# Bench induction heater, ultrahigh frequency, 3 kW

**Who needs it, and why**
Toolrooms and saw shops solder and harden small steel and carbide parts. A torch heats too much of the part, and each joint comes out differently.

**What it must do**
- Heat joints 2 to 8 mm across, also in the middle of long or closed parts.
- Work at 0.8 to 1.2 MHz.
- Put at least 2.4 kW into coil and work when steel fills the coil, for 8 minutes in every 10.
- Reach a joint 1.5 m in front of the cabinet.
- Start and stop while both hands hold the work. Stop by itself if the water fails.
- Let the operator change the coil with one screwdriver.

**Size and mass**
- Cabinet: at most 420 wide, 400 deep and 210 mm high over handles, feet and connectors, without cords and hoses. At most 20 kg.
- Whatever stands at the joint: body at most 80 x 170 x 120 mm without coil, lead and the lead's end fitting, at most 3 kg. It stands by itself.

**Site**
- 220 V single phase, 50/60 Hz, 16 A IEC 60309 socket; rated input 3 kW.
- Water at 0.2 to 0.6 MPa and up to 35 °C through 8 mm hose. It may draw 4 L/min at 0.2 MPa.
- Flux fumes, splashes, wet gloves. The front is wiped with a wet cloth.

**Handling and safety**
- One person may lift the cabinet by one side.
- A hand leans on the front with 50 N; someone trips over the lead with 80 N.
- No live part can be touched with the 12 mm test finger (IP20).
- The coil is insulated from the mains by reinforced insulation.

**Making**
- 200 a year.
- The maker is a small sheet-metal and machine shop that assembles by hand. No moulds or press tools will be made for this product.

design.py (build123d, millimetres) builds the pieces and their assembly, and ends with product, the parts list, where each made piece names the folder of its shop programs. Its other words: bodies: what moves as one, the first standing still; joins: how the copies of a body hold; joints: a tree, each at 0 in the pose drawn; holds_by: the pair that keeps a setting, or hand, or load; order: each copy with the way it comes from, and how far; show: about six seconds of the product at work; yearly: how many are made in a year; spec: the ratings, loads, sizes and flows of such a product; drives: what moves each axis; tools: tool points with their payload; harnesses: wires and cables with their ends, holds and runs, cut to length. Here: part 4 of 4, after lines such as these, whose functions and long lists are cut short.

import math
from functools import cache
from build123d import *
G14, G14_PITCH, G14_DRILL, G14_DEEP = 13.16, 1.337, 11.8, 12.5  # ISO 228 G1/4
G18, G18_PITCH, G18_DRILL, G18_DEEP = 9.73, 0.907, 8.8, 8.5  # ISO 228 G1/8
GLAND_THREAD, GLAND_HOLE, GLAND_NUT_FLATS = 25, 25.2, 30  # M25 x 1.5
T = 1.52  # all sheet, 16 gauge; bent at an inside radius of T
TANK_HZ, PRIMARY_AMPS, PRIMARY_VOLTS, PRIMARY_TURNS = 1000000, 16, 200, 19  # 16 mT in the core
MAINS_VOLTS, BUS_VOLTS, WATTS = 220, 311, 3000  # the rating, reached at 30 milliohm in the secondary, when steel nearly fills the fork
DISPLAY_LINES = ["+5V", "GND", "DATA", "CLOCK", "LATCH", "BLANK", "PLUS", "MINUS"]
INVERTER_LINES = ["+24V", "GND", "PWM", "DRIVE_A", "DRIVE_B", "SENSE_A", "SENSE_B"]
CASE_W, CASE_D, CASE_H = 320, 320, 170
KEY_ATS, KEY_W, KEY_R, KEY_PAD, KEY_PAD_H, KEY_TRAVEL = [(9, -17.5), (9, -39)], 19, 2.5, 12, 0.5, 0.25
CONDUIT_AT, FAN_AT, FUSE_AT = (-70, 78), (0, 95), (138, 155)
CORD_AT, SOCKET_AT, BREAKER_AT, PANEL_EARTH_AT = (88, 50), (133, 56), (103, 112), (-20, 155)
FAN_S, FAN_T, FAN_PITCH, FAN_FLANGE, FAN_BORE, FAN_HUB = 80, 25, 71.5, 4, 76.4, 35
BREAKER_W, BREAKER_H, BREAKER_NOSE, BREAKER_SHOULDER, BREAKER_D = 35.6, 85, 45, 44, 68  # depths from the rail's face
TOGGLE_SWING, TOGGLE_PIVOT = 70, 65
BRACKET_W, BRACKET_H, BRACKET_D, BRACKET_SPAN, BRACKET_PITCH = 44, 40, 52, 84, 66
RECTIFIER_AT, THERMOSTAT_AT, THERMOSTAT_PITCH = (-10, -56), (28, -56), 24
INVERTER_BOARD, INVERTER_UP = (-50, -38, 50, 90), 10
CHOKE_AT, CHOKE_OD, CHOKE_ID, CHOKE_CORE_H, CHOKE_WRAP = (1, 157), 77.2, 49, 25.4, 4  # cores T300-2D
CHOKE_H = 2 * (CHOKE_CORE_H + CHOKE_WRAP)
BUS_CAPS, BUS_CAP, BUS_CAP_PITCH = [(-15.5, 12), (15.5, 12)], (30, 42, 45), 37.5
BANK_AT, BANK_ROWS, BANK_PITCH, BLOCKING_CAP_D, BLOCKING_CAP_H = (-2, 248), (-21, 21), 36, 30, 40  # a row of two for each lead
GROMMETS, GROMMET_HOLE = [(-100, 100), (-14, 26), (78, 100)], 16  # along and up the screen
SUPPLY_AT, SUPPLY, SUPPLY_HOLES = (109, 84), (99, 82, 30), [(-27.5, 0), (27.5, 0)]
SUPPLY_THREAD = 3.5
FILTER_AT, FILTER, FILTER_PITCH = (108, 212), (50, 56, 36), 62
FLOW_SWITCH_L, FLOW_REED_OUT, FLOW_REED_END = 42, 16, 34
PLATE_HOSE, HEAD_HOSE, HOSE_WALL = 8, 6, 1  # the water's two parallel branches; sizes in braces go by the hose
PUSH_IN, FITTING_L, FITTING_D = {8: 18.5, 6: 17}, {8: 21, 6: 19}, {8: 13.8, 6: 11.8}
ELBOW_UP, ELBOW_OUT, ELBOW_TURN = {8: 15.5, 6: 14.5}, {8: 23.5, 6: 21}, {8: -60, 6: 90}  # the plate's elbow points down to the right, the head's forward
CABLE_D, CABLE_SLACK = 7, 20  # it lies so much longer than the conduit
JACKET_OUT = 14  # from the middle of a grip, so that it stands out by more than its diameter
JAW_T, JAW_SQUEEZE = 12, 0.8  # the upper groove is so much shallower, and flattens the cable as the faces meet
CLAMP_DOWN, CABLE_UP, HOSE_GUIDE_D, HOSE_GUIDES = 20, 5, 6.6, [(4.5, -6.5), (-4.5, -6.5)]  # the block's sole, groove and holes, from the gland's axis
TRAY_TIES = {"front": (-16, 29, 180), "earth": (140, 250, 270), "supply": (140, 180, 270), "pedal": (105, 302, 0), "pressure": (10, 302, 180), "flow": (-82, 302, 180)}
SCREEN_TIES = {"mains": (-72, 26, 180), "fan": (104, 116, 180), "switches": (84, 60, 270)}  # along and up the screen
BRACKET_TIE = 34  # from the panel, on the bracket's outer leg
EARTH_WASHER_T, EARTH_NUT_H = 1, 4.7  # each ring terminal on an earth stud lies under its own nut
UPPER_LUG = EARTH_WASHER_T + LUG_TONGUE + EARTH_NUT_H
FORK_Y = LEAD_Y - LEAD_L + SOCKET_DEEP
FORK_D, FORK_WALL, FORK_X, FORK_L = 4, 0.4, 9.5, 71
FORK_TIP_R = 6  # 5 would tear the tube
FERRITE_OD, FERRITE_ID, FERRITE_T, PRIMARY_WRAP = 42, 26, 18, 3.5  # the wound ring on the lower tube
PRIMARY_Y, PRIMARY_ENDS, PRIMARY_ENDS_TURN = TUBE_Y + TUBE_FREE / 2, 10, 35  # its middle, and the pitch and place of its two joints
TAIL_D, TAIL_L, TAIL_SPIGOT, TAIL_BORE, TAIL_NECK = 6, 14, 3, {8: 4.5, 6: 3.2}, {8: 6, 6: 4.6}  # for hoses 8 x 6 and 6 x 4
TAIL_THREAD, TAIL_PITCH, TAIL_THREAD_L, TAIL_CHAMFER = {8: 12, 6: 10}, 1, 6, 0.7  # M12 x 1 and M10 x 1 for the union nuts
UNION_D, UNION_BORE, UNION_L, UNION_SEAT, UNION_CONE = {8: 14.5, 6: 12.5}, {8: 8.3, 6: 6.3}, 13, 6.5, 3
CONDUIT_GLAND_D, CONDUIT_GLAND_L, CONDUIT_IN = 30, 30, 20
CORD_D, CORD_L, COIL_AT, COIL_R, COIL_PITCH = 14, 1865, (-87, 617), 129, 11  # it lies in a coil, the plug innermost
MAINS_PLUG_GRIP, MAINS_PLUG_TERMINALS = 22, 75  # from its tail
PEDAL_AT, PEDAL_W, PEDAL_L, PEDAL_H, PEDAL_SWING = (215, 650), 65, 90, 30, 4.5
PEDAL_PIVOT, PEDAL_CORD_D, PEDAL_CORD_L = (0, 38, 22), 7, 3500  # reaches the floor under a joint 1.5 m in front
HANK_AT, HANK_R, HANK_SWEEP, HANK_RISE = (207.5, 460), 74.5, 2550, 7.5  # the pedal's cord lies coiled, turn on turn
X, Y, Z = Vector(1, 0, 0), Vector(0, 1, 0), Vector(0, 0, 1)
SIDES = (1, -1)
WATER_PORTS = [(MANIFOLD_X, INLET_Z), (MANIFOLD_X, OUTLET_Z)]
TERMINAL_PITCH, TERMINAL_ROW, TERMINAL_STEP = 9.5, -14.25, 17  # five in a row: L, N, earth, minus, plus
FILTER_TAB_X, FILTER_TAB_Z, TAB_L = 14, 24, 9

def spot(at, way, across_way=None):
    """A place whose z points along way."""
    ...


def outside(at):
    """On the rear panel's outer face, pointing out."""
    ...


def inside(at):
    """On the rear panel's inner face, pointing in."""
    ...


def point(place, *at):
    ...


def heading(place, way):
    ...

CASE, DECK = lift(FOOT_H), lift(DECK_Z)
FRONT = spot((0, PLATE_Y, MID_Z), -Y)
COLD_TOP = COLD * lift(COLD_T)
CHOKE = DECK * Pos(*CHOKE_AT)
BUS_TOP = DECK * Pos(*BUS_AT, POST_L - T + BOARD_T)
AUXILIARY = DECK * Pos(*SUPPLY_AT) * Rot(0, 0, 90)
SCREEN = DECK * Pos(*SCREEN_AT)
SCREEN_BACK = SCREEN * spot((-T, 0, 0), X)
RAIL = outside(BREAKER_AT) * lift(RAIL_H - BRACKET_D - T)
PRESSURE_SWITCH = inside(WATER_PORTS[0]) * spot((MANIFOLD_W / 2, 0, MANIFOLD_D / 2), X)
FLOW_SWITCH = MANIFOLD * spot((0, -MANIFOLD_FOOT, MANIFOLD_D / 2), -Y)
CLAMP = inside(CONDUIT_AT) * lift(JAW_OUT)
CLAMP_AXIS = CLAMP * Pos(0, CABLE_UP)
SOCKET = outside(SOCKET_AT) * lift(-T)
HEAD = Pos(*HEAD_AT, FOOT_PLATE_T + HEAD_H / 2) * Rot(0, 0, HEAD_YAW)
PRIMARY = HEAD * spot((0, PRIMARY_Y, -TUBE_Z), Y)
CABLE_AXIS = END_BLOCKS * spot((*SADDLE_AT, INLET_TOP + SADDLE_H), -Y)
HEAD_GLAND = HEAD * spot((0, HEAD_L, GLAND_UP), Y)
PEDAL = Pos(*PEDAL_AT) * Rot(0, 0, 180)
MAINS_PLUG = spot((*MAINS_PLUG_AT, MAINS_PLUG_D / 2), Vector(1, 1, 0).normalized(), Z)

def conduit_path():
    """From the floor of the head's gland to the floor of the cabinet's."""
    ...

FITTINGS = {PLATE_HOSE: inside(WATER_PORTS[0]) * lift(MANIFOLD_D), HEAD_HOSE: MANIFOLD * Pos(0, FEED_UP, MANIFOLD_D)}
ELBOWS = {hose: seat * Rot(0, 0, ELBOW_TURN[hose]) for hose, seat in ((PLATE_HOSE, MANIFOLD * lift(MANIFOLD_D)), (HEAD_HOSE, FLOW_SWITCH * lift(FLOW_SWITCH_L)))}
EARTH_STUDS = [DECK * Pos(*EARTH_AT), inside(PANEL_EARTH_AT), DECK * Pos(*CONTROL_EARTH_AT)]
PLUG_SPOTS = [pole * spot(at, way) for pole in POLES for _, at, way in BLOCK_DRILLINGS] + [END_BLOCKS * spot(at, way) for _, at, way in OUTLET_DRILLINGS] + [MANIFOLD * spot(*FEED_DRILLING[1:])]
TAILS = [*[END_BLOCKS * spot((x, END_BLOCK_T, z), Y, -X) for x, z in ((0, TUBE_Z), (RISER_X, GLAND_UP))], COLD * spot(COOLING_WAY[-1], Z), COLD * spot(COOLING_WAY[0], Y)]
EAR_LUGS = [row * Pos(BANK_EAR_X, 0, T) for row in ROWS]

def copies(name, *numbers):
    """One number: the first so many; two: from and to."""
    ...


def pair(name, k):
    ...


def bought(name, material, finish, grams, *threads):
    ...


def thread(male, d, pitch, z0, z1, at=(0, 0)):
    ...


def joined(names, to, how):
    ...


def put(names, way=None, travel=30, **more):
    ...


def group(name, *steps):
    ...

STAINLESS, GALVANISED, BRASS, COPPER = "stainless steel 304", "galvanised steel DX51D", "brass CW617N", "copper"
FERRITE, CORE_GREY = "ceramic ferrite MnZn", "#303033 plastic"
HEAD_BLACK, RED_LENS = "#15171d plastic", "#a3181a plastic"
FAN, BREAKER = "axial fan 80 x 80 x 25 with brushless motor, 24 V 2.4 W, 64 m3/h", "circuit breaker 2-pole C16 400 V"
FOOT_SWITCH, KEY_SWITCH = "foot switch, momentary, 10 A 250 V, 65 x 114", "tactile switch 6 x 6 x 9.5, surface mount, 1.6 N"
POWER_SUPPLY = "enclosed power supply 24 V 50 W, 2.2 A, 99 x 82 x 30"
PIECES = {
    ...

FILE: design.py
    "Push-in fitting": bought("push-in water fitting G1/4 with O-ring, 8 mm tube, straight, fixed orifice 1.4, 10 bar", "brass", "nickel", 23, thread(True, G14, G14_PITCH, 0, -7)),
    "Small push-in fitting": bought("push-in water fitting G1/8 with O-ring, 6 mm tube, straight, 10 bar", "brass", "nickel", 13, thread(True, G18, G18_PITCH, 0, -6)),
    "Small push-in elbow": bought("push-in water elbow G1/4 with O-ring, 6 mm tube, swivelling, 10 bar", "brass", "nickel", 33, thread(True, G14, G14_PITCH, 0, -7)),
    "Push-in elbow": bought("push-in water elbow G1/4 with O-ring, 8 mm tube, swivelling, 10 bar", "brass", "nickel", 38, thread(True, G14, G14_PITCH, 0, -7)),
    "Hose barb": bought("hose barb fitting G1/4, hose 8 mm, straight, brass", "brass", "brass", 23, thread(True, G14, G14_PITCH, 0, -8)),
    "Union nut": bought("knurled union nut M12x1 for hose 8 x 6, brass", "brass", "nickel", 8, thread(False, TAIL_THREAD[PLATE_HOSE], TAIL_PITCH, 0, UNION_SEAT)),
    "Small union nut": bought("knurled union nut M10x1 for hose 6 x 4, brass", "brass", "nickel", 6, thread(False, TAIL_THREAD[HEAD_HOSE], TAIL_PITCH, 0, UNION_SEAT)),
    "Pressure switch": bought("water pressure switch G1/8, closes at 0.15 MPa, 42 V 2 A", "brass", "brass", 60, thread(True, G18, G18_PITCH, 0, -7)),  # its thread sealant is not drawn
    "Thermostat": bought("bimetal disc thermostat, 55 C, opens when hot, 10 A", "phenolic", "black plastic", 6),
    "Ceramic pad": bought("alumina insulating pad for TO-247, 22 x 28 x 1", "ceramic Al2O3", "white plastic", 2.3),  # the heat paste on both faces is not drawn
    "Diode": bought("SiC Schottky diode 650 V 30 A, TO-247", "epoxy", "black plastic", 6),
    "MOSFET": bought("SiC cascode FET 650 V 31 A, 80 milliohm, gate 25 V either way, TO-247", "epoxy", "black plastic", 6),
    "Rectifier": bought("bridge rectifier 35 A 1000 V, 28.5 square, tabs 6.3", "aluminium", "dark grey plastic", 20),
    "Spacer": bought("male-female hexagon standoff M3 x 10 + 6, 5.5 across flats, brass", "brass", "brass", 2.2, thread(True, 3, 0.5, -0.75, -6), thread(False, 3, 0.5, INVERTER_UP, INVERTER_UP - 6)),
    "Bus capacitor": bought("film capacitor 40 uF 450 V, 42 x 30 x 45", "PBT-GF30 V0", "#d8c24a plastic", 70),
    "Bus resistor": bought("metal film power resistor 68 kohm 3 W, 750 V, axial, 16.7 x 5.2", "ceramic Al2O3", "#8a2f22 plastic", 1.3),
    "Ring core": bought("ferrite toroid 20 x 12 x 8, MnZn for 1 MHz, permeability 900, coated", FERRITE, CORE_GREY, 7.6),
    "Ferrite ring": bought("ferrite toroid 42 x 26 x 18, MnZn for 1 MHz, permeability 900, coated", FERRITE, CORE_GREY, 73),
    "Choke core": bought("carbonyl iron powder toroid T300-2D, 77.2 x 49 x 25.4, permeability 10", "powder core iron", CORE_GREY, 355),
    "Primary sleeve": bought("alumina insulating tube for 16 mm rod, 19 outside, 30 long", "ceramic Al2O3", "white plastic", 8),
    "Tank capacitor": bought("conduction-cooled polypropylene power capacitor 0.17 uF 600 V, 350 A, 150 kvar to 1.2 MHz, 50 x 30 x 27", COPPER, "copper", 150),
    "Capacitor washer": bought("spring lock washer DIN 127 B M6, bronze", "phosphor bronze", "bronze", 1),
    "Blocking capacitor": bought("polypropylene foil capacitor 22 nF 2000 V, 12 A at 1 MHz, 30 x 40, M4", "PBT-GF30 V0", "#d8c24a plastic", 50, thread(False, 4, 0.7, 0, 8), thread(False, 4, 0.7, BLOCKING_CAP_H, BLOCKING_CAP_H - 8)),
    "Grommet": bought("rubber grommet for a 16 mm hole, 16 x 12, 1.5 mm panel", "rubber", "black rubber", 1.4),
    "Auxiliary supply": bought(POWER_SUPPLY, "aluminium", "aluminium", 230, *[thread(False, 3, 0.5, 0, SUPPLY_THREAD, at) for at in SUPPLY_HOLES]),
    "Terminal cover": bought(POWER_SUPPLY, "PC", "clear", 1.5),
    "Line filter": bought("mains line filter 250 V 20 A, earthed case, tabs 6.3", "steel", "tin", 250),
    "Fan frame": bought(FAN, "PBT-GF30", "black plastic", 44),
    "Fan rotor": bought(FAN, "PBT-GF30", "dark grey plastic", 30),
    "Rail": bought("DIN rail 35 x 7.5, 37 long", "zinc steel", "zinc steel", 12),  # sold by the length; it is cut off and drilled for its studs
    "Breaker": bought(BREAKER, "PA6-GF30 V0", "light grey plastic", 200),
    "Breaker toggle": bought(BREAKER, "PA6-GF30 V0", "blue plastic", 4),
    "Fuse holder": bought("panel fuse holder M12 with time-lag fuse 5 x 20, 2 A 250 V", "bakelite", "black plastic", 8, thread(True, 12, 1, 0, -10)),
    "Fuse nut": bought("hex lock nut M12x1, 15 across flats, 2.5 high", "brass", "nickel", 1.7, thread(False, 12, 1, 0, 2.5)),
    "Pedal socket": bought("GX aviation connector, 16 mm panel socket, 2 pins, 125 V, 7 A", "zinc", "nickel", 12, thread(True, 16, 1, 0, 11.5)),
    "Socket nut": bought("panel nut M16x1, 18 across flats, 2 high", "brass", "nickel", 1.4, thread(False, 16, 1, 0, 2)),
    "Pedal plug": bought("GX aviation plug GX16-2, 2 contacts, 7 mm cable, 200 V, 7 A", "zinc", "nickel", 23, thread(False, 16, 1, 4.5, 11.7)),
    "Foot switch base": bought(FOOT_SWITCH, "ABS", "black plastic", 99),
    "Foot switch pedal": bought(FOOT_SWITCH, "ABS", "grey plastic", 30),
    "Cord gland": bought("cable gland M25 x 1.5, cable 9 to 17 mm, nylon, IP68", "PA6", "black plastic", 19, thread(True, GLAND_THREAD, 1.5, 0, -9)),

    "Conduit gland": bought("conduit gland M25 x 1.5 for corrugated conduit 21.2, nylon", "PA6", HEAD_BLACK, 16, thread(True, GLAND_THREAD, 1.5, 0, -10)),
    "Gland nut": bought("hex lock nut M25x1.5, 30 across flats, 3.5 high", "brass", "nickel", 8.5, thread(False, GLAND_THREAD, 1.5, 0, 3.5)),
    "Mains plug": bought("mains plug IEC 60309, 16 A 230 V, 2P+E", "PA6", "blue plastic", 120),
    "Conduit": bought("corrugated conduit 21.2 x 17, nylon, 2.2 m", "PA6", "#26282c plastic", 140) | {"flexible": True},
    "Lead braze ring": bought("silver brazing ring for 6 mm tube", "fine silver", "silver", 0.4),
    "Fork braze ring": bought("silver brazing ring for 4 mm tube", "fine silver", "silver", 0.3),
    "Earth washer": bought("toothed lock washer DIN 6798 A M5", "zinc steel", "zinc steel", 0.3),
    "Supply lock washer": bought("toothed lock washer DIN 6798 A M3", "zinc steel", "zinc steel", 0.06),
    "Cover screw": bought("truss head machine screw M5 x 8, cross recess, stainless", STAINLESS, "stainless steel", 2, thread(True, 5, 0.8, 0, -8)),
    "Fin screw": {"bought": "ISO7045 M3x16", "material": "PA6", "finish": "white plastic"},
    "O-ring": {"bought": "ORING 5x1.5", "material": "rubber EPDM"},
} | {name: bought("toothed lock washer DIN 6798 A M4", "zinc steel", "zinc steel", 0.14) for name in ("Handle washer", "Base washer", "Fan washer")
} | {name: bought("spring lock washer DIN 127 B M4, bronze", "phosphor bronze", "bronze", 0.2) for name in ("Post washer", "Tank washer")
} | {name: {"bought": size, "material": "brass", "finish": "brass"} for name, size in {  # steel would be heated by the tank's current
    "Hood screw": "ISO7045 M4x12", "Holder screw": "ISO7045 M4x25", "Nose screw": "ISO10642 M3x12", "Post screw": "ISO7045 M4x10", "Output screw": "ISO7045 M4x10",
    "Tank screw": "ISO7045 M4x8", "Ear screw": "ISO7045 M4x8", "Ear nut": "ISO4032 M4", "Pillar screw": "ISO7045 M4x10", "Capacitor screw": "ISO4762 M6x20", "Saddle screw": "ISO7045 M3x20",
}.items()} | {name: {"bought": size, "material": "stainless steel 420", "finish": "stainless steel"} for name, size in {  # hardened, to clinch into stainless sheet
    "Foot nut": "CLINCH M4", "Cover nut": "CLINCH M5", "Stay nut": "CLINCH M3", "Plate stud": "STUD M4x8", "Earth stud": "STUD M5x16", "Display standoff": "STANDOFF M3x12",
}.items()} | {name: {"bought": size} for size, names in {
    "ISO7045 M3x5": ["Supply screw"],
    "ISO7045 M3x6": ["Thermostat screw", "Inverter screw", "Stay screw"],
    "ISO7045 M3x8": ["Display screw", "Bus screw", "Control screw"],
    "ISO7045 M3x12": ["Device screw"],
    "ISO7045 M4x8": ["Foot screw", "Screen screw", "Filter screw", "Rear screw", "Bracket screw"],
    "ISO7045 M4x10": ["Cold plate screw", "Manifold screw", "Handle screw", "Base screw"],
    "ISO7045 M4x12": ["Fan screw"],
    "ISO7045 M4x16": ["Rectifier screw"],
    "ISO4762 M4x25": ["Cap screw"],
    "ISO4762 M4x40": ["Clamp screw"],
    "ISO4762 M6x80": ["Choke bolt"],
    "ISO4032 M4": ["Plate nut", "Fan nut", "Rail nut"],
    "ISO4032 M5": ["Earth nut"],
    "ISO7089 M6": ["Choke washer"],
    "CLINCH M4": ["Tray nut", "Tray flange nut", "Bracket nut", "Clamp nut"],
    "CLINCH M6": ["Choke nut"],
    "STUD M4x8": ["Rail stud"],
    "STANDOFF M3x12": ["Bus standoff", "Control standoff"],
    "STANDOFF M4x12": ["Base standoff"],
}.items() for name in names}

JOINS = [
    *joined(["Base-1", "Long reveal-2", *copies("Short reveal", 2)], "Cover-1", "weld"),  # TIG seams, ground and brushed
    ["Long reveal-1", "Base-1", "weld"],
    # Every nut, stud and standoff that is pressed into sheet is self-clinching: the sheet flows into its groove
    *joined(copies("Foot nut", 4), "Base-1", "press"),
    *joined([*copies("Display standoff", 5), *copies("Plate stud", 3), "Stay nut-2", "Stay nut-4"], "Front plate-1", "press"),
    *joined(["Overlay-1", "Display window-1", "Run lens-1", *copies("Alarm lens", 3)], "Front plate-1", "glue"),  # the overlay is self-adhesive
    ["Face film-1", "Overlay-1", "glue"],
    *joined(["Display-1", *copies("Key switch", 2)], "Display board-1", "solder"),
    *joined(copies("Key", 2), copies("Key plunger", 2), "press"),
    *joined([*copies("Tray nut", 5), *copies("Tray flange nut", 3), *copies("Bus standoff", 4), *copies("Base standoff", 2), "Stay nut-1", "Stay nut-3", "Choke nut-1", "Earth stud-1", "Earth stud-3"], "Tray-1", "press"),
    *joined([*copies("Cover nut", 6), "Earth stud-2"], "Rear panel-1", "press"),
    *joined(copies("Bracket nut", 2), "Breaker bracket-1", "press"),
    *joined(copies("Clamp nut", 2), "Clamp bracket-1", "press"),
    *joined(copies("Rail stud", 2), "Rail-1", "press"),
    *joined(copies("Control standoff", 4), "Screen-1", "press"),
    *joined(copies("Grommet", 3), "Screen-1", "snap"),
    *joined(["Diode-1", *copies("MOSFET", 5)], "Inverter board-1", "solder"),
    *joined(copies("Gate winding", 2), "Inverter board-1", "solder"),  # their leads are; their bodies are bedded in silicone
    *joined(["Inverter board-1", "Sense winding-1"], "Sense bush-1", "glue"),
    ["Cooling tube-1", "Cold plate-1", "glue"],  # bedded in heat-conducting epoxy
    *joined(copies("Bus capacitor", 2), "Bus board-1", "solder"),
    *joined(copies("Bus resistor", 2), copies("Bus capacitor", 2), "solder"),  # straight to the pins
    *joined(copies("Ear nut", 2), copies("Lower strap", 2), "solder"),  # captive, as no spanner swings under the bank
    ["Choke core-2", "Choke core-1", "glue"],
    *joined(copies("Conduit gland", 2), "Conduit-1", "snap"),
    # Tin-silver at 221 C, which the primary's PTFE bears; both blocks are screwed to a flat jig meanwhile, so that the capacitor's seats lie in one plane
    *joined(copies("Secondary tube", 2), ["Inlet block-1", "Outlet block-1"], "solder"),
    # Every other soldered joint of head, coil, manifold and cooling tube is a silver braze by torch
    *joined(copies("Secondary tube", 2), copies("Terminal block", 2), "solder"),
    *joined(copies("Passage plug", 2), "Terminal block-1", "solder"),
    *joined(copies("Passage plug", 3, 4), "Terminal block-2", "solder"),
    *joined(copies("Passage plug", 5, 7), "Outlet block-1", "solder"),
    ["Passage plug-8", "Manifold-1", "solder"],
    *joined(copies("Small hose tail", 2), ["Inlet block-1", "Outlet block-1"], "solder"),
    *joined(copies("Hose tail", 2), "Cooling tube-1", "solder"),
    *joined(copies("Nose cushion", 2), copies("Terminal block", 2), "glue"),
    *joined(["Secondary tube-2", "Primary winding-1"], "Primary sleeve-1", "glue"),  # heat-conducting silicone, which leads the winding's 8 W to the water
    *joined(copies("Lead", 2), ["Right holder-1", "Left holder-1"], "solder"),
    *joined(copies("Lead braze ring", 2), copies("Lead", 2), "solder"),
    *joined(copies("Lead", 2) + copies("Fork braze ring", 2), "Fork-1", "solder"),
    *joined(["Fork wrap-1", *copies("Lead wrap", 2)], ["Fork-1", *copies("Lead", 2)], "glue"),  # the tape bonds to itself and to the copper
    ["Foot plate-1", "Head housing-1", "glue"],  # epoxy, kept out of the grooves
]

BACK, AHEAD, RIGHT, LEFT = (heading(HEAD, way) for way in (Y, -Y, X, -X))
OUT_OVER_PANEL = [[0, -26, 0], [0, 0, 50]]
BREAKER_WAY = [[0, -35, 0], [6, 0, 0], [0, -20, 0], [0, 0, 115]]  # out of its window, past the screen, and up
JAW_WAY = [[0, 0, 40], [0, -20, 0], [0, 0, 90]]  # from under the pressure switch
CASE_SCREW_ROWS = [((1, 3), Z), ((4, 6), -Z)]


def plugs_in(first, last):
    return [put(f"Passage plug-{k}", heading(PLUG_SPOTS[k - 1], -Z), 6) for k in range(first, last + 1)]


ORDER = [
    put("Tray-1"),
    put([*copies("Tray nut", 5), *copies("Bus standoff", 4), "Choke nut-1", "Earth stud-1", "Earth stud-3"], -Z),
    put(copies("Tray flange nut", 3), -Y, 10), put(copies("Base standoff", 2), Z), put("Stay nut-1", -X, 5), put("Stay nut-3", X, 5),
    put(["Earth washer-1", "Earth washer-3"], Z),
    group("display", put("Display board-1"), put("Display-1", -Y),
          *[put([f"Key switch-{k}", f"Key plunger-{k}"], -Y) for k in (1, 2)], put(copies("Key", 2), -Y)),
    group("front", put("Front plate-1"), put(copies("Display standoff", 5) + copies("Plate stud", 3), -Y), put("Stay nut-2", -X, 5), put("Stay nut-4", X, 5),
          put(["Display window-1", "Run lens-1", *copies("Alarm lens", 3)], Y), put("Overlay-1", -Y), put("Face film-1", -Y), put("@display", Y), put(copies("Display screw", 5), Y)),
    put("@front", -Y), put(copies("Plate nut", 3), path=[[0, 30, 0], [0, 0, 30]]),
    *[step for k, s in enumerate(SIDES, 1) for step in (put(f"Panel stay-{k}", X * s), put(pair("Stay screw", k), X * s))],
    group("inverter", put("Inverter board-1"), put(copies("Output post", 2), Z), put(copies("Post washer", 2), -Z), put(copies("Post screw", 2), -Z), put("Sense bush-1", Z, 50)),
    *[group(f"ring {k}", put(f"Ring core-{k}"), put(winding, in_place="wound")) for k, winding in enumerate([*copies("Gate winding", 2), "Sense winding-1"], 1)],
    group("cooling tube", put("Cooling tube-1"), put("Hose tail-1", Z), put("Hose tail-2", Y)),
    group("power stage", put("Cold plate-1"), put("@cooling tube", -Z, 60),
          put(copies("Spacer", 6), Z), put([*copies("Ceramic pad", 6), "Rectifier-1", "Thermostat-1"], Z), put(["Diode-1", *copies("MOSFET", 5)], Z),
          put([*copies("Device screw", 6), *copies("Thermostat screw", 2), "Rectifier screw-1"], Z),
          put("@inverter", Z), put(copies("Inverter screw", 6), Z), *[put(f"@ring {k}", Z, 50) for k in (1, 2, 3)]),
    put("@power stage", Z, 40), put(copies("Cold plate screw", 4), -Z),
    group("choke", put("Choke core-1"), put("Choke core-2", Z), put("Choke winding-1", in_place="wound")),
    put("Choke disc-1", Z), put("Choke pad-1", Z), put("@choke", Z), put(["Choke sleeve-1", "Choke pad-2"], Z, 80), put("Choke disc-2", Z), put("Choke washer-1", Z), put("Choke bolt-1", Z, 90),
    group("bus", put("Bus board-1"), put(copies("Bus capacitor", 2), Z), put(copies("Bus resistor", 2), -Z)),
    put("@bus", Z), put(copies("Bus screw", 4), Z),
    *[group(f"row {k}", put(f"Lower strap-{k}"), put(f"Ear nut-{k}", -Z), put(pair("Bank pillar", k), -Z), put(pair("Pillar screw", k), Z),
            put(pair("Blocking capacitor", k), Z), put(pair("Tank washer", k), -Z), put(pair("Tank screw", k), -Z),
            put(strap, Z), put(pair("Tank washer", k + 2), Z), put(pair("Tank screw", k + 2), Z)) for k, strap in enumerate(("Front strap-1", "Rear strap-1"), 1)],
    put("@row 1", Z, 90), put("@row 2", Z, 90), put(copies("Pillar screw", 5, 8), -Z), put(pair("Post washer", 2), Z), put(copies("Output screw", 2), Z),
    put(["Auxiliary supply-1", "Terminal cover-1"], Z), put(copies("Supply lock washer", 2), -Z), put(copies("Supply screw", 2), -Z),
    put("Line filter-1", Z), put(copies("Filter screw", 2), Z),
    group("screen", put("Screen-1"), put(copies("Control standoff", 4), -X), put(copies("Grommet", 3), X), put("Control board-1", X), put(copies("Control screw", 4), X)),
    put("@screen", Z, 150), put(copies("Screen screw", 3), Z), put("Earth nut-5", Z, 16),
    group("breaker", put("Rail-1"), put(copies("Rail stud", 2), Y), put(["Breaker-1", "Breaker toggle-1"], X, 50),
          put("Breaker bracket-1", -Y, 60), put(copies("Bracket nut", 2) + copies("Rail nut", 2), -Y)),
    group("manifold", put("Manifold-1"), *plugs_in(8, 8), put("Small push-in fitting-1", -Y), put("Push-in fitting-1", -Y), put("Push-in elbow-1", -Y),
          put("Flow switch-1", -Z), put("Small push-in elbow-1", -Z), put("Pressure switch-1", X), put(copies("Sealing ring", 2), Y), put(copies("Hose barb", 2), Y)),
    group("clamp", put("Clamp bracket-1"), put(copies("Clamp nut", 2), -Z)),
    group("rear", put("Rear panel-1"), *[put(copies("Cover nut", *row), -way, 10) for row, way in CASE_SCREW_ROWS],
          put("Earth stud-2", Y), put("Earth washer-2", -Y),
          put("Pedal socket-1", -Y), put("Socket nut-1", Y),
          put(["Fan frame-1", "Fan rotor-1"], -Y), put(copies("Fan nut", 2), X, 12), put(copies("Fan nut", 3, 4), -X, 12), put(copies("Fan washer", 4), Y), put(copies("Fan screw", 4), Y),
          put(["Cord gland-1", "Conduit gland-1", "Fuse holder-1"], Y, 40), put("@clamp", -Y), put([*copies("Gland nut", 2), "Fuse nut-1"], -Y, 40),
          put("@manifold", -Y, 50), put(copies("Manifold screw", 2), Y)),
    put("@rear", Y, 70), put(copies("Rear screw", 3), Y), put("Union nut-1", Z, 15), put("Union nut-2", Y, 15), put("Clamp block-1", path=JAW_WAY),
    put("Mains plug-1", Z), put("Earth nut-1", Z, 16), put("Earth nut-3", Z, 10), put("Earth nut-2", path=OUT_OVER_PANEL),
    put("@breaker", path=BREAKER_WAY), put(copies("Bracket screw", 2), Y),  # wired first, while its terminal screws are free
    group("primary", put("Ferrite ring-1"), put("Primary winding-1", in_place="wound"), put("Primary sleeve-1", BACK)),
    *[group(f"pole {k}", put(f"Terminal block-{k}"), *plugs_in(2 * k - 1, 2 * k), put(f"Secondary tube-{k}", BACK)) for k in (1, 2)],
    group("inlet", put("Inlet block-1"), put("Small hose tail-1", BACK)), group("outlet", put("Outlet block-1"), *plugs_in(5, 7), put("Small hose tail-2", BACK)),
    group("transformer", put("@pole 1"), put("Pole separator-1", LEFT), put("@pole 2", -Z, 80), put("@primary", BACK, 40), put("@inlet", BACK), put("@outlet", BACK), put(copies("Nose cushion", 2), AHEAD, 40),
          put("Tank capacitor-1", BACK), put(copies("Capacitor washer", 2), BACK), put(copies("Capacitor screw", 2), BACK, 40)),
    group("cap", put("Head cap-1"), put("Gland nut-3", AHEAD), put("Conduit gland-2", BACK)),
    group("coil", put("Fork-1"), put(copies("Fork braze ring", 2), BACK), put(copies("Lead", 2), BACK), put(copies("Lead braze ring", 2), BACK),
          put(["Right holder-1", "Left holder-1"], BACK), put("Insulating strip-1", Z, 60), put("Fin screw-1", LEFT),
          put(["Fork wrap-1", *copies("Lead wrap", 2)], in_place="wound")),
    # The umbilical is drawn through conduit and cap, and the union nuts are slid onto its hoses, before the transformer comes
    put("Conduit-1", Y), put("@cap", AHEAD), put("@transformer", AHEAD), put(copies("Small union nut", 2), BACK, 15),
    put("Cable seat-1", RIGHT), put("Cable saddle-1", Z), put(copies("Saddle screw", 2), Z),
    group("upper jaw", put("Clamp jaw-1"), put(copies("Clamp screw", 2), Z, 50)), put("@upper jaw", path=JAW_WAY),
    put(pair("Tank washer", 5), Z, 15), put(copies("Ear screw", 2), Z, 15), put("Earth nut-4", path=OUT_OVER_PANEL), put("Head housing-1", AHEAD, 140), put(copies("Cap screw", 4), BACK), put("Foot plate-1", -Z),
    put(copies("O-ring", 2), AHEAD), put(copies("Nose plate", 2), AHEAD), put(copies("Nose screw", 4), AHEAD),
    put(copies("O-ring", 3, 4), AHEAD), put("@coil", AHEAD),
    *[put(copies("Holder screw", 2 * k - 1, 2 * k), path=[heading(HEAD, Y * -28), heading(HEAD, X * 40 * s)]) for k, s in enumerate(SIDES, 1)],
    put("Hood half-1", RIGHT), put("Hood half-2", LEFT), put(copies("Hood screw", 4), AHEAD),
    group("sleeve", put("Base-1"), put(copies("Foot nut", 4), Z), put("Cover-1", Z), put(copies("Long reveal", 2), -Y), put(copies("Short reveal", 2), -Y),
          *[step for k, s in enumerate(SIDES, 1) for step in (put(f"Handle-{k}", X * s), put(pair("Handle washer", k), X * -s), put(pair("Handle screw", k), X * -s))],
          *[put([f"Foot-{k}", f"Foot washer-{k}"], -Z) for k in range(1, 5)], put(copies("Foot screw", 4), -Z)),
    put("@sleeve", -Y, CASE_D + 10), *[put(copies("Cover screw", *row), way, 10) for row, way in CASE_SCREW_ROWS],
    put(copies("Base washer", 2), -Z, 10), put(copies("Base screw", 2), -Z, 12),
    put(["Foot switch base-1", "Foot switch pedal-1"], Z), put("Pedal plug-1", Y),
]


def end(on, by, place, at, out, **more):
    return {"on": on, "by": by, "at": point(place, *at), "out": heading(place, out)} | more


def passing(place, z, way=Z, **more):
    return {"at": point(place, 0, 0, z), "along": heading(place, way)} | more


def on_board(board, ref):
    return {"board": f"{board} board-1", "ref": ref}


def tied(on, face, x, y, turn, up):
    """up: the bundle's middle, from that face."""
    return passing(face * Pos(x, y) * Rot(0, 0, turn), up, X, tie=on)


def tabs(on, by, place, out, flat=X, **pins):
    """Terminals side by side, each named and placed; flat: the way across a tab."""
    return end(on, by, place, [sum(v) / len(pins) for v in zip(*pins.values())], out, row=heading(place, flat), pins={name: point(place, *at) for name, at in pins.items()})


def supply_terminals(**numbers):
    return tabs("Auxiliary supply-1", "ferrule", AUXILIARY, X, Y, **{name: (SUPPLY[0] / 2 - 2, TERMINAL_ROW + (k - 3) * TERMINAL_PITCH, SUPPLY[2] - 12) for name, k in numbers.items()})


def filter_tab(across_way, s):
    """s: 1 on the line side, -1 on the load side."""
    return end("Line filter-1", "spade 6.3", DECK * Pos(*FILTER_AT), (across_way * FILTER_TAB_X, s * (FILTER[1] / 2 + TAB_L), FILTER_TAB_Z), Y * s, row=[1, 0, 0])


def rectifier_tabs(**signs):
    return tabs("Rectifier-1", "spade 6.3", COLD_TOP * Pos(*RECTIFIER_AT), Z, **{name: (9 * sx, 9 * sy, 20) for name, (sx, sy) in signs.items()})


def earth_lug(stud, layer, out):
    return end(f"Earth stud-{stud}", "ring M5", EARTH_STUDS[stud - 1], (0, 0, UPPER_LUG if layer else EARTH_WASHER_T), out, row=heading(EARTH_STUDS[stud - 1], Z))


def through(k, s=1):
    """A grommet of the screen, from its right side to its left, or back with s = -1."""
    return [point(SCREEN, s * x - T / 2, *GROMMETS[k - 1]) for x in (6, -6)]


def lines(names, start, stop, size, amps):
    """Pin to pin, in the colours of a ribbon."""
    colours = ["red", "black", "white", "yellow", "green", "blue", "violet", "grey"]
    return [[net, f"{start}.{k}", f"{stop}.{k}", f"{size} {colour}", amps] for k, (net, colour) in enumerate(zip(names, colours), 1)]


def breaker_terminals(s):
    """s: -1 below, where the cord comes in, 1 above."""
    return end("Breaker-1", "ferrule", RAIL, (0, s * BREAKER_H / 2, 24), Y * s, pins={pole: point(RAIL, k * BREAKER_W / 4, s * BREAKER_H / 2, 24) for pole, k in zip("LN", SIDES)})


def hose_end(k):
    """Over the barb, up to the shoulder."""
    return end([*copies("Small hose tail", 2), *copies("Hose tail", 2)][k - 1], "fitting", TAILS[k - 1], (0, 0, TAIL_THREAD_L), Z)


def in_fitting(on, d):
    return end(on, "fitting", FITTINGS[d], (0, 0, FITTING_L[d] - PUSH_IN[d]), Z)


def in_elbow(on, d):
    return end(on, "fitting", ELBOWS[d], (ELBOW_OUT[d] - PUSH_IN[d], 0, ELBOW_UP[d]), X)


def elbow_mouth(d):
    return point(ELBOWS[d], ELBOW_OUT[d], 0, ELBOW_UP[d])


def guided(k):
    """Through the clamp's block, toward the gland."""
    return [point(CLAMP, *HOSE_GUIDES[k], s * JAW_T / 2) for s in SIDES]


def twisted_pair(kind, d, first, amps):
    """Two neighbouring lines of the inverter's plug."""
    cores = [[INVERTER_LINES[pin - 1], str(pin), str(pin), colour, amps] for pin, colour in enumerate(("white", "brown"), first)]
    return {"kind": kind, "d": d, "from": "control", "to": "inverter", "cores": cores}


def hose(d, start, stop):
    return {"kind": f"PU hose {d}x{d - 2 * HOSE_WALL}", "d": d, "from": start, "to": stop}


CONDUIT_POINTS = [[round(v, 2) for v in conduit_path() @ (k / 120)] for k in range(120, -1, -1)]
CORD_POINTS = [point(Pos(*COIL_AT, CORD_D / 2 + 0.5) * Rot(0, 0, -turn), 0, -COIL_R - COIL_PITCH * turn / 360, 0) for turn in range(30, 631, 30)]
PEDAL_CORD_POINTS = [point(Pos(*HANK_AT, PEDAL_CORD_D / 2 + HANK_RISE * (HANK_SWEEP - turn) / 360) * Rot(0, 0, -turn), -HANK_R, 0, 0) for turn in range(0, HANK_SWEEP + 1, 30)]

# Supplies: mains 220 V by the 16 A cord, through the C16 breaker and the filter; 311 V peak on the bus; 14.4 A from the regulator, at up to 210 V;
# 16 A at 1 MHz through the blocking capacitors and the umbilical's screened pair to the primary; 24 V 2.2 A from the auxiliary supply, behind its 2 A fuse, with its minus earthed.
# The control board drives fan, gate transformers and display board, and reads pedal, pressure and flow switch (in series), thermostat and current transformer.
HARNESSES = [
    {"name": "Inlet hose", "after": "Rear screw-1", "ends": {"manifold": in_fitting("Push-in fitting-1", PLATE_HOSE), "plate": hose_end(3)},
     "runs": [["manifold", 125, point(FITTINGS[PLATE_HOSE], 0, 0, FITTING_L[PLATE_HOSE]), [-124, 235, 145], [-124, 224, 115], "plate"]], "cables": [hose(PLATE_HOSE, "manifold", "plate")]},
    {"name": "Outlet hose", "after": "Rear screw-1", "ends": {"manifold": in_elbow("Push-in elbow-1", PLATE_HOSE), "plate": hose_end(4)},
     "runs": [["manifold", 125, elbow_mouth(PLATE_HOSE), [-88, 258, 56], "plate"]], "cables": [hose(PLATE_HOSE, "plate", "manifold")]},
    {"name": "Umbilical", "after": "@transformer",
     "ends": {"feed": in_fitting("Small push-in fitting-1", HEAD_HOSE), "drain": in_elbow("Small push-in elbow-1", HEAD_HOSE),
              "front row": end("Lower strap-1", "ring M4", EAR_LUGS[0], (0, 0, 0), Vector(-0.6, 0.8, 0), row=[0, 0, 1]),
              "rear row": end("Lower strap-2", "ring M4", EAR_LUGS[1], (0, 0, 0), -Y, row=[0, 0, 1]),
              "earth": earth_lug(2, 1, -X), "cabinet strip": passing(CLAMP_AXIS, JACKET_OUT, by="strip"),
              "in": hose_end(1), "out": hose_end(2), "head strip": passing(CABLE_AXIS, JACKET_OUT, by="strip"),
              "primary": tabs("Primary winding-1", "solder", PRIMARY * Rot(0, 0, PRIMARY_ENDS_TURN), -Y, Z,
                              **{name: (0, -FERRITE_OD / 2 - PRIMARY_WRAP, s * PRIMARY_ENDS / 2) for name, s in zip(("start", "finish"), SIDES)})},
     "holds": {"clamp": passing(CLAMP_AXIS, 0, -Z, by="Clamp jaw-1", after="Clamp jaw-1"), "saddle": passing(CABLE_AXIS, 0, by="Cable saddle-1", after="Cable saddle-1"),
               "cabinet": passing(outside(CONDUIT_AT), CONDUIT_GLAND_L - CONDUIT_IN), "head": passing(HEAD_GLAND, CONDUIT_GLAND_L - CONDUIT_IN, -Z)},
     "runs": [["feed", 195, point(FITTINGS[HEAD_HOSE], 0, 0, FITTING_L[HEAD_HOSE]), [-100, 238, 112], [-74, 254, 82], *guided(0), "cabinet"],
              ["drain", 185, elbow_mouth(HEAD_HOSE), [-102, 243, 58], *guided(1), "cabinet"], ["cabinet strip", JACKET_OUT, "clamp", 36, "cabinet"],
              ["cabinet strip", 64, "front row"], ["cabinet strip", 66, "rear row"], ["cabinet strip", 112, [-62, 270, 112], "earth"],
              {"via": ["cabinet", round(conduit_path().length + CABLE_SLACK), *CONDUIT_POINTS[1:-1], "head"], "in": "Conduit-1"},
              ["head", 58.8, "in"], ["head", 61.6, "out"], ["head", 72.5, "saddle", JACKET_OUT, "head strip"], {"via": ["head strip", 51, "primary"], "cover": "shrink"}],
     # The cable's own cores, and its braid's pigtail. In the head the braid is cut back under the shrink sleeve, and each joint has two layers of it
     "wires": [*[[net, start, stop, f"AWG14 litz PTFE 600 V {colour}", PRIMARY_AMPS] for net, colour, ways in (
                   ("OUTPUT_A", "white", (("front row.1", "cabinet strip.1"), ("head strip.1", "primary.start"))),
                   ("OUTPUT_B", "black", (("rear row.1", "cabinet strip.2"), ("head strip.2", "primary.finish")))) for start, stop in ways],
               ["PE", "earth.1", "cabinet strip.3", "1.5 mm2 PTFE green-yellow"]],
     "cables": [hose(HEAD_HOSE, "feed", "in"), hose(HEAD_HOSE, "out", "drain"),
                {"kind": "2x2.1 screened twisted litz PTFE cable 600 V", "d": CABLE_D, "from": "cabinet strip", "to": "head strip",
                 "cores": [["OUTPUT_A", "1", "1", "white", PRIMARY_AMPS], ["OUTPUT_B", "2", "2", "black", PRIMARY_AMPS], ["PE", "3", "3", "screen", 0]]}]},
    {"name": "Mains cord", "after": "Mains plug-1",
     "ends": {"plug": end("Mains plug-1", "screw", MAINS_PLUG, (0, 0, MAINS_PLUG_TERMINALS), -Z), "strip": passing(outside(CORD_AT), -12, -Z, by="strip"),
              "breaker": breaker_terminals(-1), "earth": earth_lug(1, 0, Vector(-0.8, -0.6, 0))},
     "holds": {"grip": passing(MAINS_PLUG, MAINS_PLUG_GRIP / 2, -Z, by="Mains plug-1"), "gland": passing(outside(CORD_AT), 18, -Z, by="Cord gland-1")},
     "runs": [["plug", 62.2, "grip", CORD_L, *CORD_POINTS, "gland"], ["gland", 30, "strip"], {"via": ["strip", 100, [86, 286, 44], [96, 279, 36], [103, 292, 40], "breaker"], "cover": "sleeve"},
              ["strip", 110, [74, 288, 46], [72, 266, 36], [94, 256, 32], "earth"]],
     "wires": [["L", "strip.1", "breaker.L", "2.5 mm2 brown", 16], ["N", "strip.2", "breaker.N", "2.5 mm2 blue", 16], ["PE", "strip.3", "earth.1", "2.5 mm2 green-yellow"]],
     "cables": [{"kind": "3x2.5 rubber cable", "d": CORD_D, "from": "plug", "to": "strip", "cores": [["L", "1", "1", "brown", 16], ["N", "2", "2", "blue", 16], ["PE", "3", "3", "green-yellow", 0]]}]},
    {"name": "Mains loom", "after": "Earth nut-1",
     "ends": {"breaker": breaker_terminals(1), "live": filter_tab(-1, 1), "neutral": filter_tab(1, 1), "supply": supply_terminals(L=1, N=2, PE=3),
              "fuse": tabs("Fuse holder-1", "spade 4.8", outside(FUSE_AT), -Z, line=(0, 3.5, -33), load=(0, -3.5, -33)), "tray": earth_lug(1, 1, X), "panel": earth_lug(2, 0, X)},
     "holds": {"top": {"at": [130, 281, 138], "along": [0, 0, -1]}, "bracket": tied("Breaker bracket-1", inside(BREAKER_AT) * spot((BRACKET_W / 2, 0, 0), X), 0, BRACKET_TIE, 180, 4.5) | {"after": "Bracket screw-2"},
               "bottom": {"at": [130, 283, 80], "along": [0, 0, -1]}, "wall": passing(inside((40, PANEL_EARTH_AT[1])), 2, X, by="tape", on="Rear panel-1"),
               **{name: tied("Tray-1", DECK, *TRAY_TIES[tie], 3.2) for name, tie in (("rear", "earth"), ("front", "supply"))}},
     "runs": [["breaker", 66, [108, 292, 172], [122, 282, 164], "top"], ["fuse", 61, [140, 264, 150], "top"], ["panel", 50, "wall", 120, [72, 300, 158], [104, 276, 160], "top"], ["top", 27, "bracket", 33, "bottom"],
              ["bottom", 62, [116, 269, 62], [99, 270, 56], "live"], ["bottom", 43, [126, 274, 56], "neutral"], ["bottom", 57, [146, 278, 46], "tray"],
              {"via": ["bottom", 73, [141, 268, 36], "rear", 75, [147, 212, 35], "front"], "cover": "sleeve"}, ["front", 48, "supply"]],
     "wires": [["L", "breaker.L", "live.1", "2.5 mm2 brown", 16], ["N", "breaker.N", "neutral.1", "2.5 mm2 blue", 16],
               ["L", "breaker.L", "fuse.line", "0.75 mm2 brown", 0.3], ["L_FUSED", "fuse.load", "supply.L", "0.75 mm2 brown", 0.3], ["N", "breaker.N", "supply.N", "0.75 mm2 blue", 0.3],
               ["PE", "tray.1", "supply.PE", "0.75 mm2 green-yellow"], ["PE", "tray.1", "panel.1", "2.5 mm2 green-yellow"]]},
    {"name": "Rectifier feed", "after": "Earth nut-5",
     "ends": {"live": filter_tab(-1, -1), "neutral": filter_tab(1, -1), "rectifier": rectifier_tabs(L=(1, -1), N=(-1, 1))},
     "holds": {"pair": passing(SCREEN_BACK * Pos(*GROMMETS[1]), 14, -Z), "screen": tied("Screen-1", SCREEN_BACK, *SCREEN_TIES["mains"], -4.3), "tray": tied("Tray-1", DECK, *TRAY_TIES["front"], 4.3)},
     "runs": [["live", 27, "pair"], ["neutral", 57, [112, 151, 50], "pair"],
              {"via": ["pair", 85, *through(2), [51, 130, 52], "screen", 126, [54, 50, 38], [42, 31, 31], "tray"], "cover": "sleeve"}, ["tray", 150, [-38, 31, 44], [-58, 36, 78], [-90, 44, 98], "rectifier"]],
     "wires": [["L", "live.1", "rectifier.L", "2.5 mm2 brown", 16], ["N", "neutral.1", "rectifier.N", "2.5 mm2 blue", 16]]},
    {"name": "Bus feed", "after": "Bus screw-4", "ends": {"rectifier": rectifier_tabs(plus=(1, 1), minus=(-1, -1)), "bus": on_board("Bus", "J1")},
     "runs": [["rectifier", 148, [-88, 58, 98], [-32, 46, 82], "bus"]],
     "wires": [["RECT+", "rectifier.plus", "bus.1", "2.5 mm2 red", 16], ["BUS-", "rectifier.minus", "bus.2", "2.5 mm2 black", 16]]},
    {"name": "Bus link", "after": "Bus screw-4", "ends": {"bus": on_board("Bus", "J2"), "inverter": on_board("Inverter", "J1")},
     "runs": [["bus", 150, [-46, 66, 82], [-104, 82, 90], "inverter"]], "wires": lines(["BUS+", "BUS-"], "bus", "inverter", "2.5 mm2", 16)},
    {"name": "Choke leads", "after": "Choke bolt-1",
     "ends": {"choke": end("Choke winding-1", "lead", CHOKE * Rot(0, 0, 233), (CHOKE_OD / 2 + CHOKE_WRAP, 0, CHOKE_H), Vector(0.8, 0, 0.6), row=heading(Rot(0, 0, 233), Y), pitch=6), "inverter": on_board("Inverter", "J2")},
     "runs": [["choke", 60, [-42, 108, 96], "inverter"]],
     "wires": [["SWITCH", "choke.1", "inverter.1", "4 mm2 black", 16.7], ["RETURN", "choke.2", "inverter.2", "4 mm2 black", 16.7]]},  # the winding's own solid ends, sleeved
    {"name": "Supply lead", "after": "Screen screw-3", "ends": {"supply": supply_terminals(minus=4, plus=5), "control": on_board("Control", "J1"), "earth": earth_lug(3, 0, Vector(0.8, -0.6, 0))},
     "runs": [["supply", 90, [109, 147, 62], [104, 186, 80], "control"], ["supply", 36, "earth"]],
     "wires": [["SUPPLY", "supply.plus", "control.1", "AWG20 red", 1], ["GND", "supply.minus", "control.2", "AWG20 black", 1],
               ["GND>PE", "supply.minus", "earth.1", "1.5 mm2 green-yellow"]]},  # in a twin ferrule; the pedal's circuit cannot rise above earth
    {"name": "Display lead", "after": "Screen screw-3", "ends": {"control": on_board("Control", "J2"), "display": on_board("Display", "J1")},
     "runs": [["control", 75, [104, 76, 100], "display"]], "wires": lines(DISPLAY_LINES, "control", "display", "AWG26", 0.1)},
    {"name": "Inverter loom", "after": "Screen screw-3",
     "ends": {"control": on_board("Control", "J3"), "alarm": on_board("Control", "J4"), "inverter": on_board("Inverter", "J3"),
              "thermostat": tabs("Thermostat-1", "spade 6.3", COLD_TOP * Pos(*THERMOSTAT_AT), Z, Y, line=(6, 0, 20), ground=(-6, 0, 20))},
     "holds": {"plugs": {"at": [109, 73, 130], "along": [0, -1, 0]}, "devices": {"at": [-58, 72, 118], "along": [-1, 0, 0]},
               "capacitor": passing(BUS_TOP * Pos(*BUS_CAPS[1]), BUS_CAP[2] + 2.4, -X, by="glue", on="Bus capacitor-2")},
     "runs": [["control", 31, "plugs"], ["alarm", 55, [105, 97, 142], "plugs"], ["plugs", 125, *through(1), "capacitor", 90, "devices"], ["devices", 60, "inverter"], ["devices", 46, "thermostat"]],
     "wires": [*lines(INVERTER_LINES[:3], "control", "inverter", "AWG24", 0.5),
               ["THERMOSTAT", "alarm.1", "thermostat.line", "AWG22 orange", 0.01], ["GND", "alarm.3", "thermostat.ground", "AWG22 black", 0.01]],
     "cables": [twisted_pair("2x0.25 twisted pair", 2.8, 4, 0.8), twisted_pair("2x0.14 screened twisted pair", 2.8, 6, 0.01)]},  # the screen's drain is crimped with GND at the control board
    {"name": "Switch loom", "after": "Rear screw-3",
     "ends": {"control": on_board("Control", "J5"), "socket": tabs("Pedal socket-1", "solder", SOCKET, -Z, line=(3.8, 0, -12), ground=(-3.8, 0, -12)),
              "switch": tabs("Pressure switch-1", "spade 6.3", PRESSURE_SWITCH, Z, line=(0, 4.5, 38), ground=(0, -4.5, 38)),
              "flow": end("Flow switch-1", "lead", FLOW_SWITCH, (FLOW_REED_OUT - 2, 0, FLOW_REED_END), Z, row=[0, 1, 0], pitch=2)},
     "holds": {"screen": tied("Screen-1", SCREEN_BACK, *SCREEN_TIES["switches"], T + 2.1), "corner": {"at": [68, 290, 31], "along": [0, 1, 0]},
               **{name: tied("Tray-1", DECK, *TRAY_TIES[name], 1.5) for name in ("pedal", "pressure")},
               "water": {"at": [-30, 302, 30], "along": [-1, 0, 0]}, "return": tied("Tray-1", DECK, *TRAY_TIES["flow"], 1.5),
               "fan": passing(inside(FAN_AT) * Pos(-FAN_S / 2 - 1.5, 0), FAN_T / 2, Y, by="tape", on="Fan frame-1")},
     "runs": [["control", 75, [90, 228, 112], [68, 244, 104], "screen", 90, [67, 256, 40], "corner"], ["corner", 65, "pressure", 41, "water"],
              ["water", 74, "fan", 105, [-42, 300, 128], [-24, 298, 146], "switch"], ["water", 53, "return", 55, "flow"],
              ["corner", 42, "pedal", 65, [128, 298, 32], [133, 291, 48], "socket"]],
     "wires": [["PRESSURE", "control.1", "switch.line", "AWG22 yellow", 0.01], ["FLOW", "switch.ground", "flow.1", "AWG22 blue", 0.01], ["GND", "control.2", "flow.2", "AWG22 black", 0.01],
               ["PEDAL", "control.4", "socket.line", "AWG22 white", 0.01], ["GND", "control.5", "socket.ground", "AWG22 black", 0.01]]},
    {"name": "Fan lead", "after": "Rear screw-3",
     "ends": {"fan": end("Fan frame-1", "lead", inside(FAN_AT), (0, FAN_S / 2, FAN_T - FAN_FLANGE / 2), Y), "control": on_board("Control", "J6")},
     "holds": {"screen": tied("Screen-1", SCREEN_BACK, *SCREEN_TIES["fan"], -1)},
     "runs": [["fan", 85, [30, 290, 148], "screen", 100, [52, 246, 132], *through(3, -1), [92, 222, 130], "control"]],
     "wires": lines(["+24V", "GND"], "control", "fan", "AWG26", 0.1)},
    {"name": "Pedal cord",
     "ends": {"plug": end("Pedal socket-1", "GX16 2", SOCKET, (0, 0, 40), Z, drawn="Pedal plug-1"), "pedal": end("Foot switch base-1", "lead", PEDAL, (0, 71, 10), Y)},
     "runs": [["plug", PEDAL_CORD_L, *PEDAL_CORD_POINTS, "pedal"]],
     "cables": [{"kind": "2x0.75 cable", "d": PEDAL_CORD_D, "from": "plug", "to": "pedal", "cores": [["PEDAL", "1", "1", "brown", 0.01], ["GND", "2", "2", "blue", 0.01]]}]},
]

product = {
    "name": "Ultrahigh frequency induction heater, 3 kW",
    "yearly": 200,
    "pieces": PIECES,
    "bodies": {"cabinet": [], "plus key": ["Key-1", "Key plunger-1"], "minus key": ["Key-2", "Key plunger-2"],
               "toggle": ["Breaker toggle-1"], "pedal": ["Foot switch pedal-1"], "rotor": ["Fan rotor-1"]},
    "joins": JOINS,
    "joints": [
        *[{"name": name, "type": "slide", "on": "cabinet", "moves": f"{name} key", "at": point(FRONT, *at), "axis": [0, 1, 0], "range": [0, KEY_TRAVEL]} for name, at in zip(("plus", "minus"), KEY_ATS)],
        {"name": "mains", "type": "hinge", "on": "cabinet", "moves": "toggle", "at": point(RAIL, 0, 0, TOGGLE_PIVOT), "axis": [1, 0, 0], "range": [0, TOGGLE_SWING], "holds_by": ["Breaker-1", "Breaker toggle-1"]},
        {"name": "pedal", "type": "hinge", "on": "cabinet", "moves": "pedal", "at": point(PEDAL, *PEDAL_PIVOT), "axis": heading(PEDAL, X), "range": [0, PEDAL_SWING]},
        {"name": "fan", "type": "hinge", "on": "cabinet", "moves": "rotor", "at": point(inside(FAN_AT), 0, 0, 10), "axis": [0, -1, 0]},
    ],
    "drives": [{"joint": "fan", "by": ["Fan frame-1", "Fan rotor-1"], "rated": 0.004, "peak": 0.008, "speed": 18000, "brake": False}],
    "tools": [{"on": "Fork-1", "at": point(HEAD, 0, FORK_Y - FORK_L + 12, -FORK_TIP_R), "payload_kg": 0}],  # the work is held in the fork without touching it
    "harnesses": HARNESSES,
    "order": ORDER,

    "show": [{"move": {"mains": TOGGLE_SWING}, "seconds": 0.7}, {"move": {"fan": 720}, "seconds": 0.7, "steady": True},
             {"move": {"plus": KEY_TRAVEL, "fan": 1080}, "seconds": 0.3}, {"move": {"plus": 0, "fan": 1440}, "seconds": 0.3},
             {"move": {"minus": KEY_TRAVEL, "fan": 1800}, "seconds": 0.3}, {"move": {"minus": 0, "fan": 2160}, "seconds": 0.3},
             {"move": {"pedal": PEDAL_SWING, "fan": 2700}, "seconds": 0.5}, {"light": True, "move": {"fan": 4860}, "seconds": 2, "steady": True},
             {"light": False, "move": {"pedal": 0, "fan": 5400}, "seconds": 0.5}, {"move": {"mains": 0, "fan": 5760}, "seconds": 0.6}],
    "spec": {
        "volts": MAINS_VOLTS, "watts": WATTS, "ip": 20,
        "size": [None, None, 185],  # over feet and screw heads; length and width go with the lie of the conduit
        "grams": 15300,
        "mates": [["Manifold-1", "G1/4 port", point(inside(at), 0, 0, 0), [0, 1, 0]] for at in WATER_PORTS] + [["Rear panel-1", "16 hole", point(outside(SOCKET_AT), 0, 0, 0), [0, 1, 0]]],
        "loads": [{"in": name, "bar": 6} for name in ("Cooling tube-1", "Manifold-1", *copies("Secondary tube", 2), "Outlet block-1", "Fork-1")]
                 + [{"on": name, "newtons": 165, "way": [0, 0, 1]} for name in copies("Handle", 2)],  # either handle may take the whole weight
        # Two branches at 2 bar: 1.4 l/min through orifice and cold plate, and 1.9 through head, fork and flow switch. Each is listed between its hoses
        "flows": [{"of": "water", "bar": 2, "in": point(TAILS[2], 0, 0, TAIL_L - 2), "out": point(TAILS[3], 0, 0, TAIL_L - 2), "bore": 4},
                  {"of": "water", "bar": 2, "in": point(TAILS[0], 0, 0, TAIL_L - 2), "out": point(TAILS[1], 0, 0, TAIL_L - 2), "bore": 3}],
    },
}
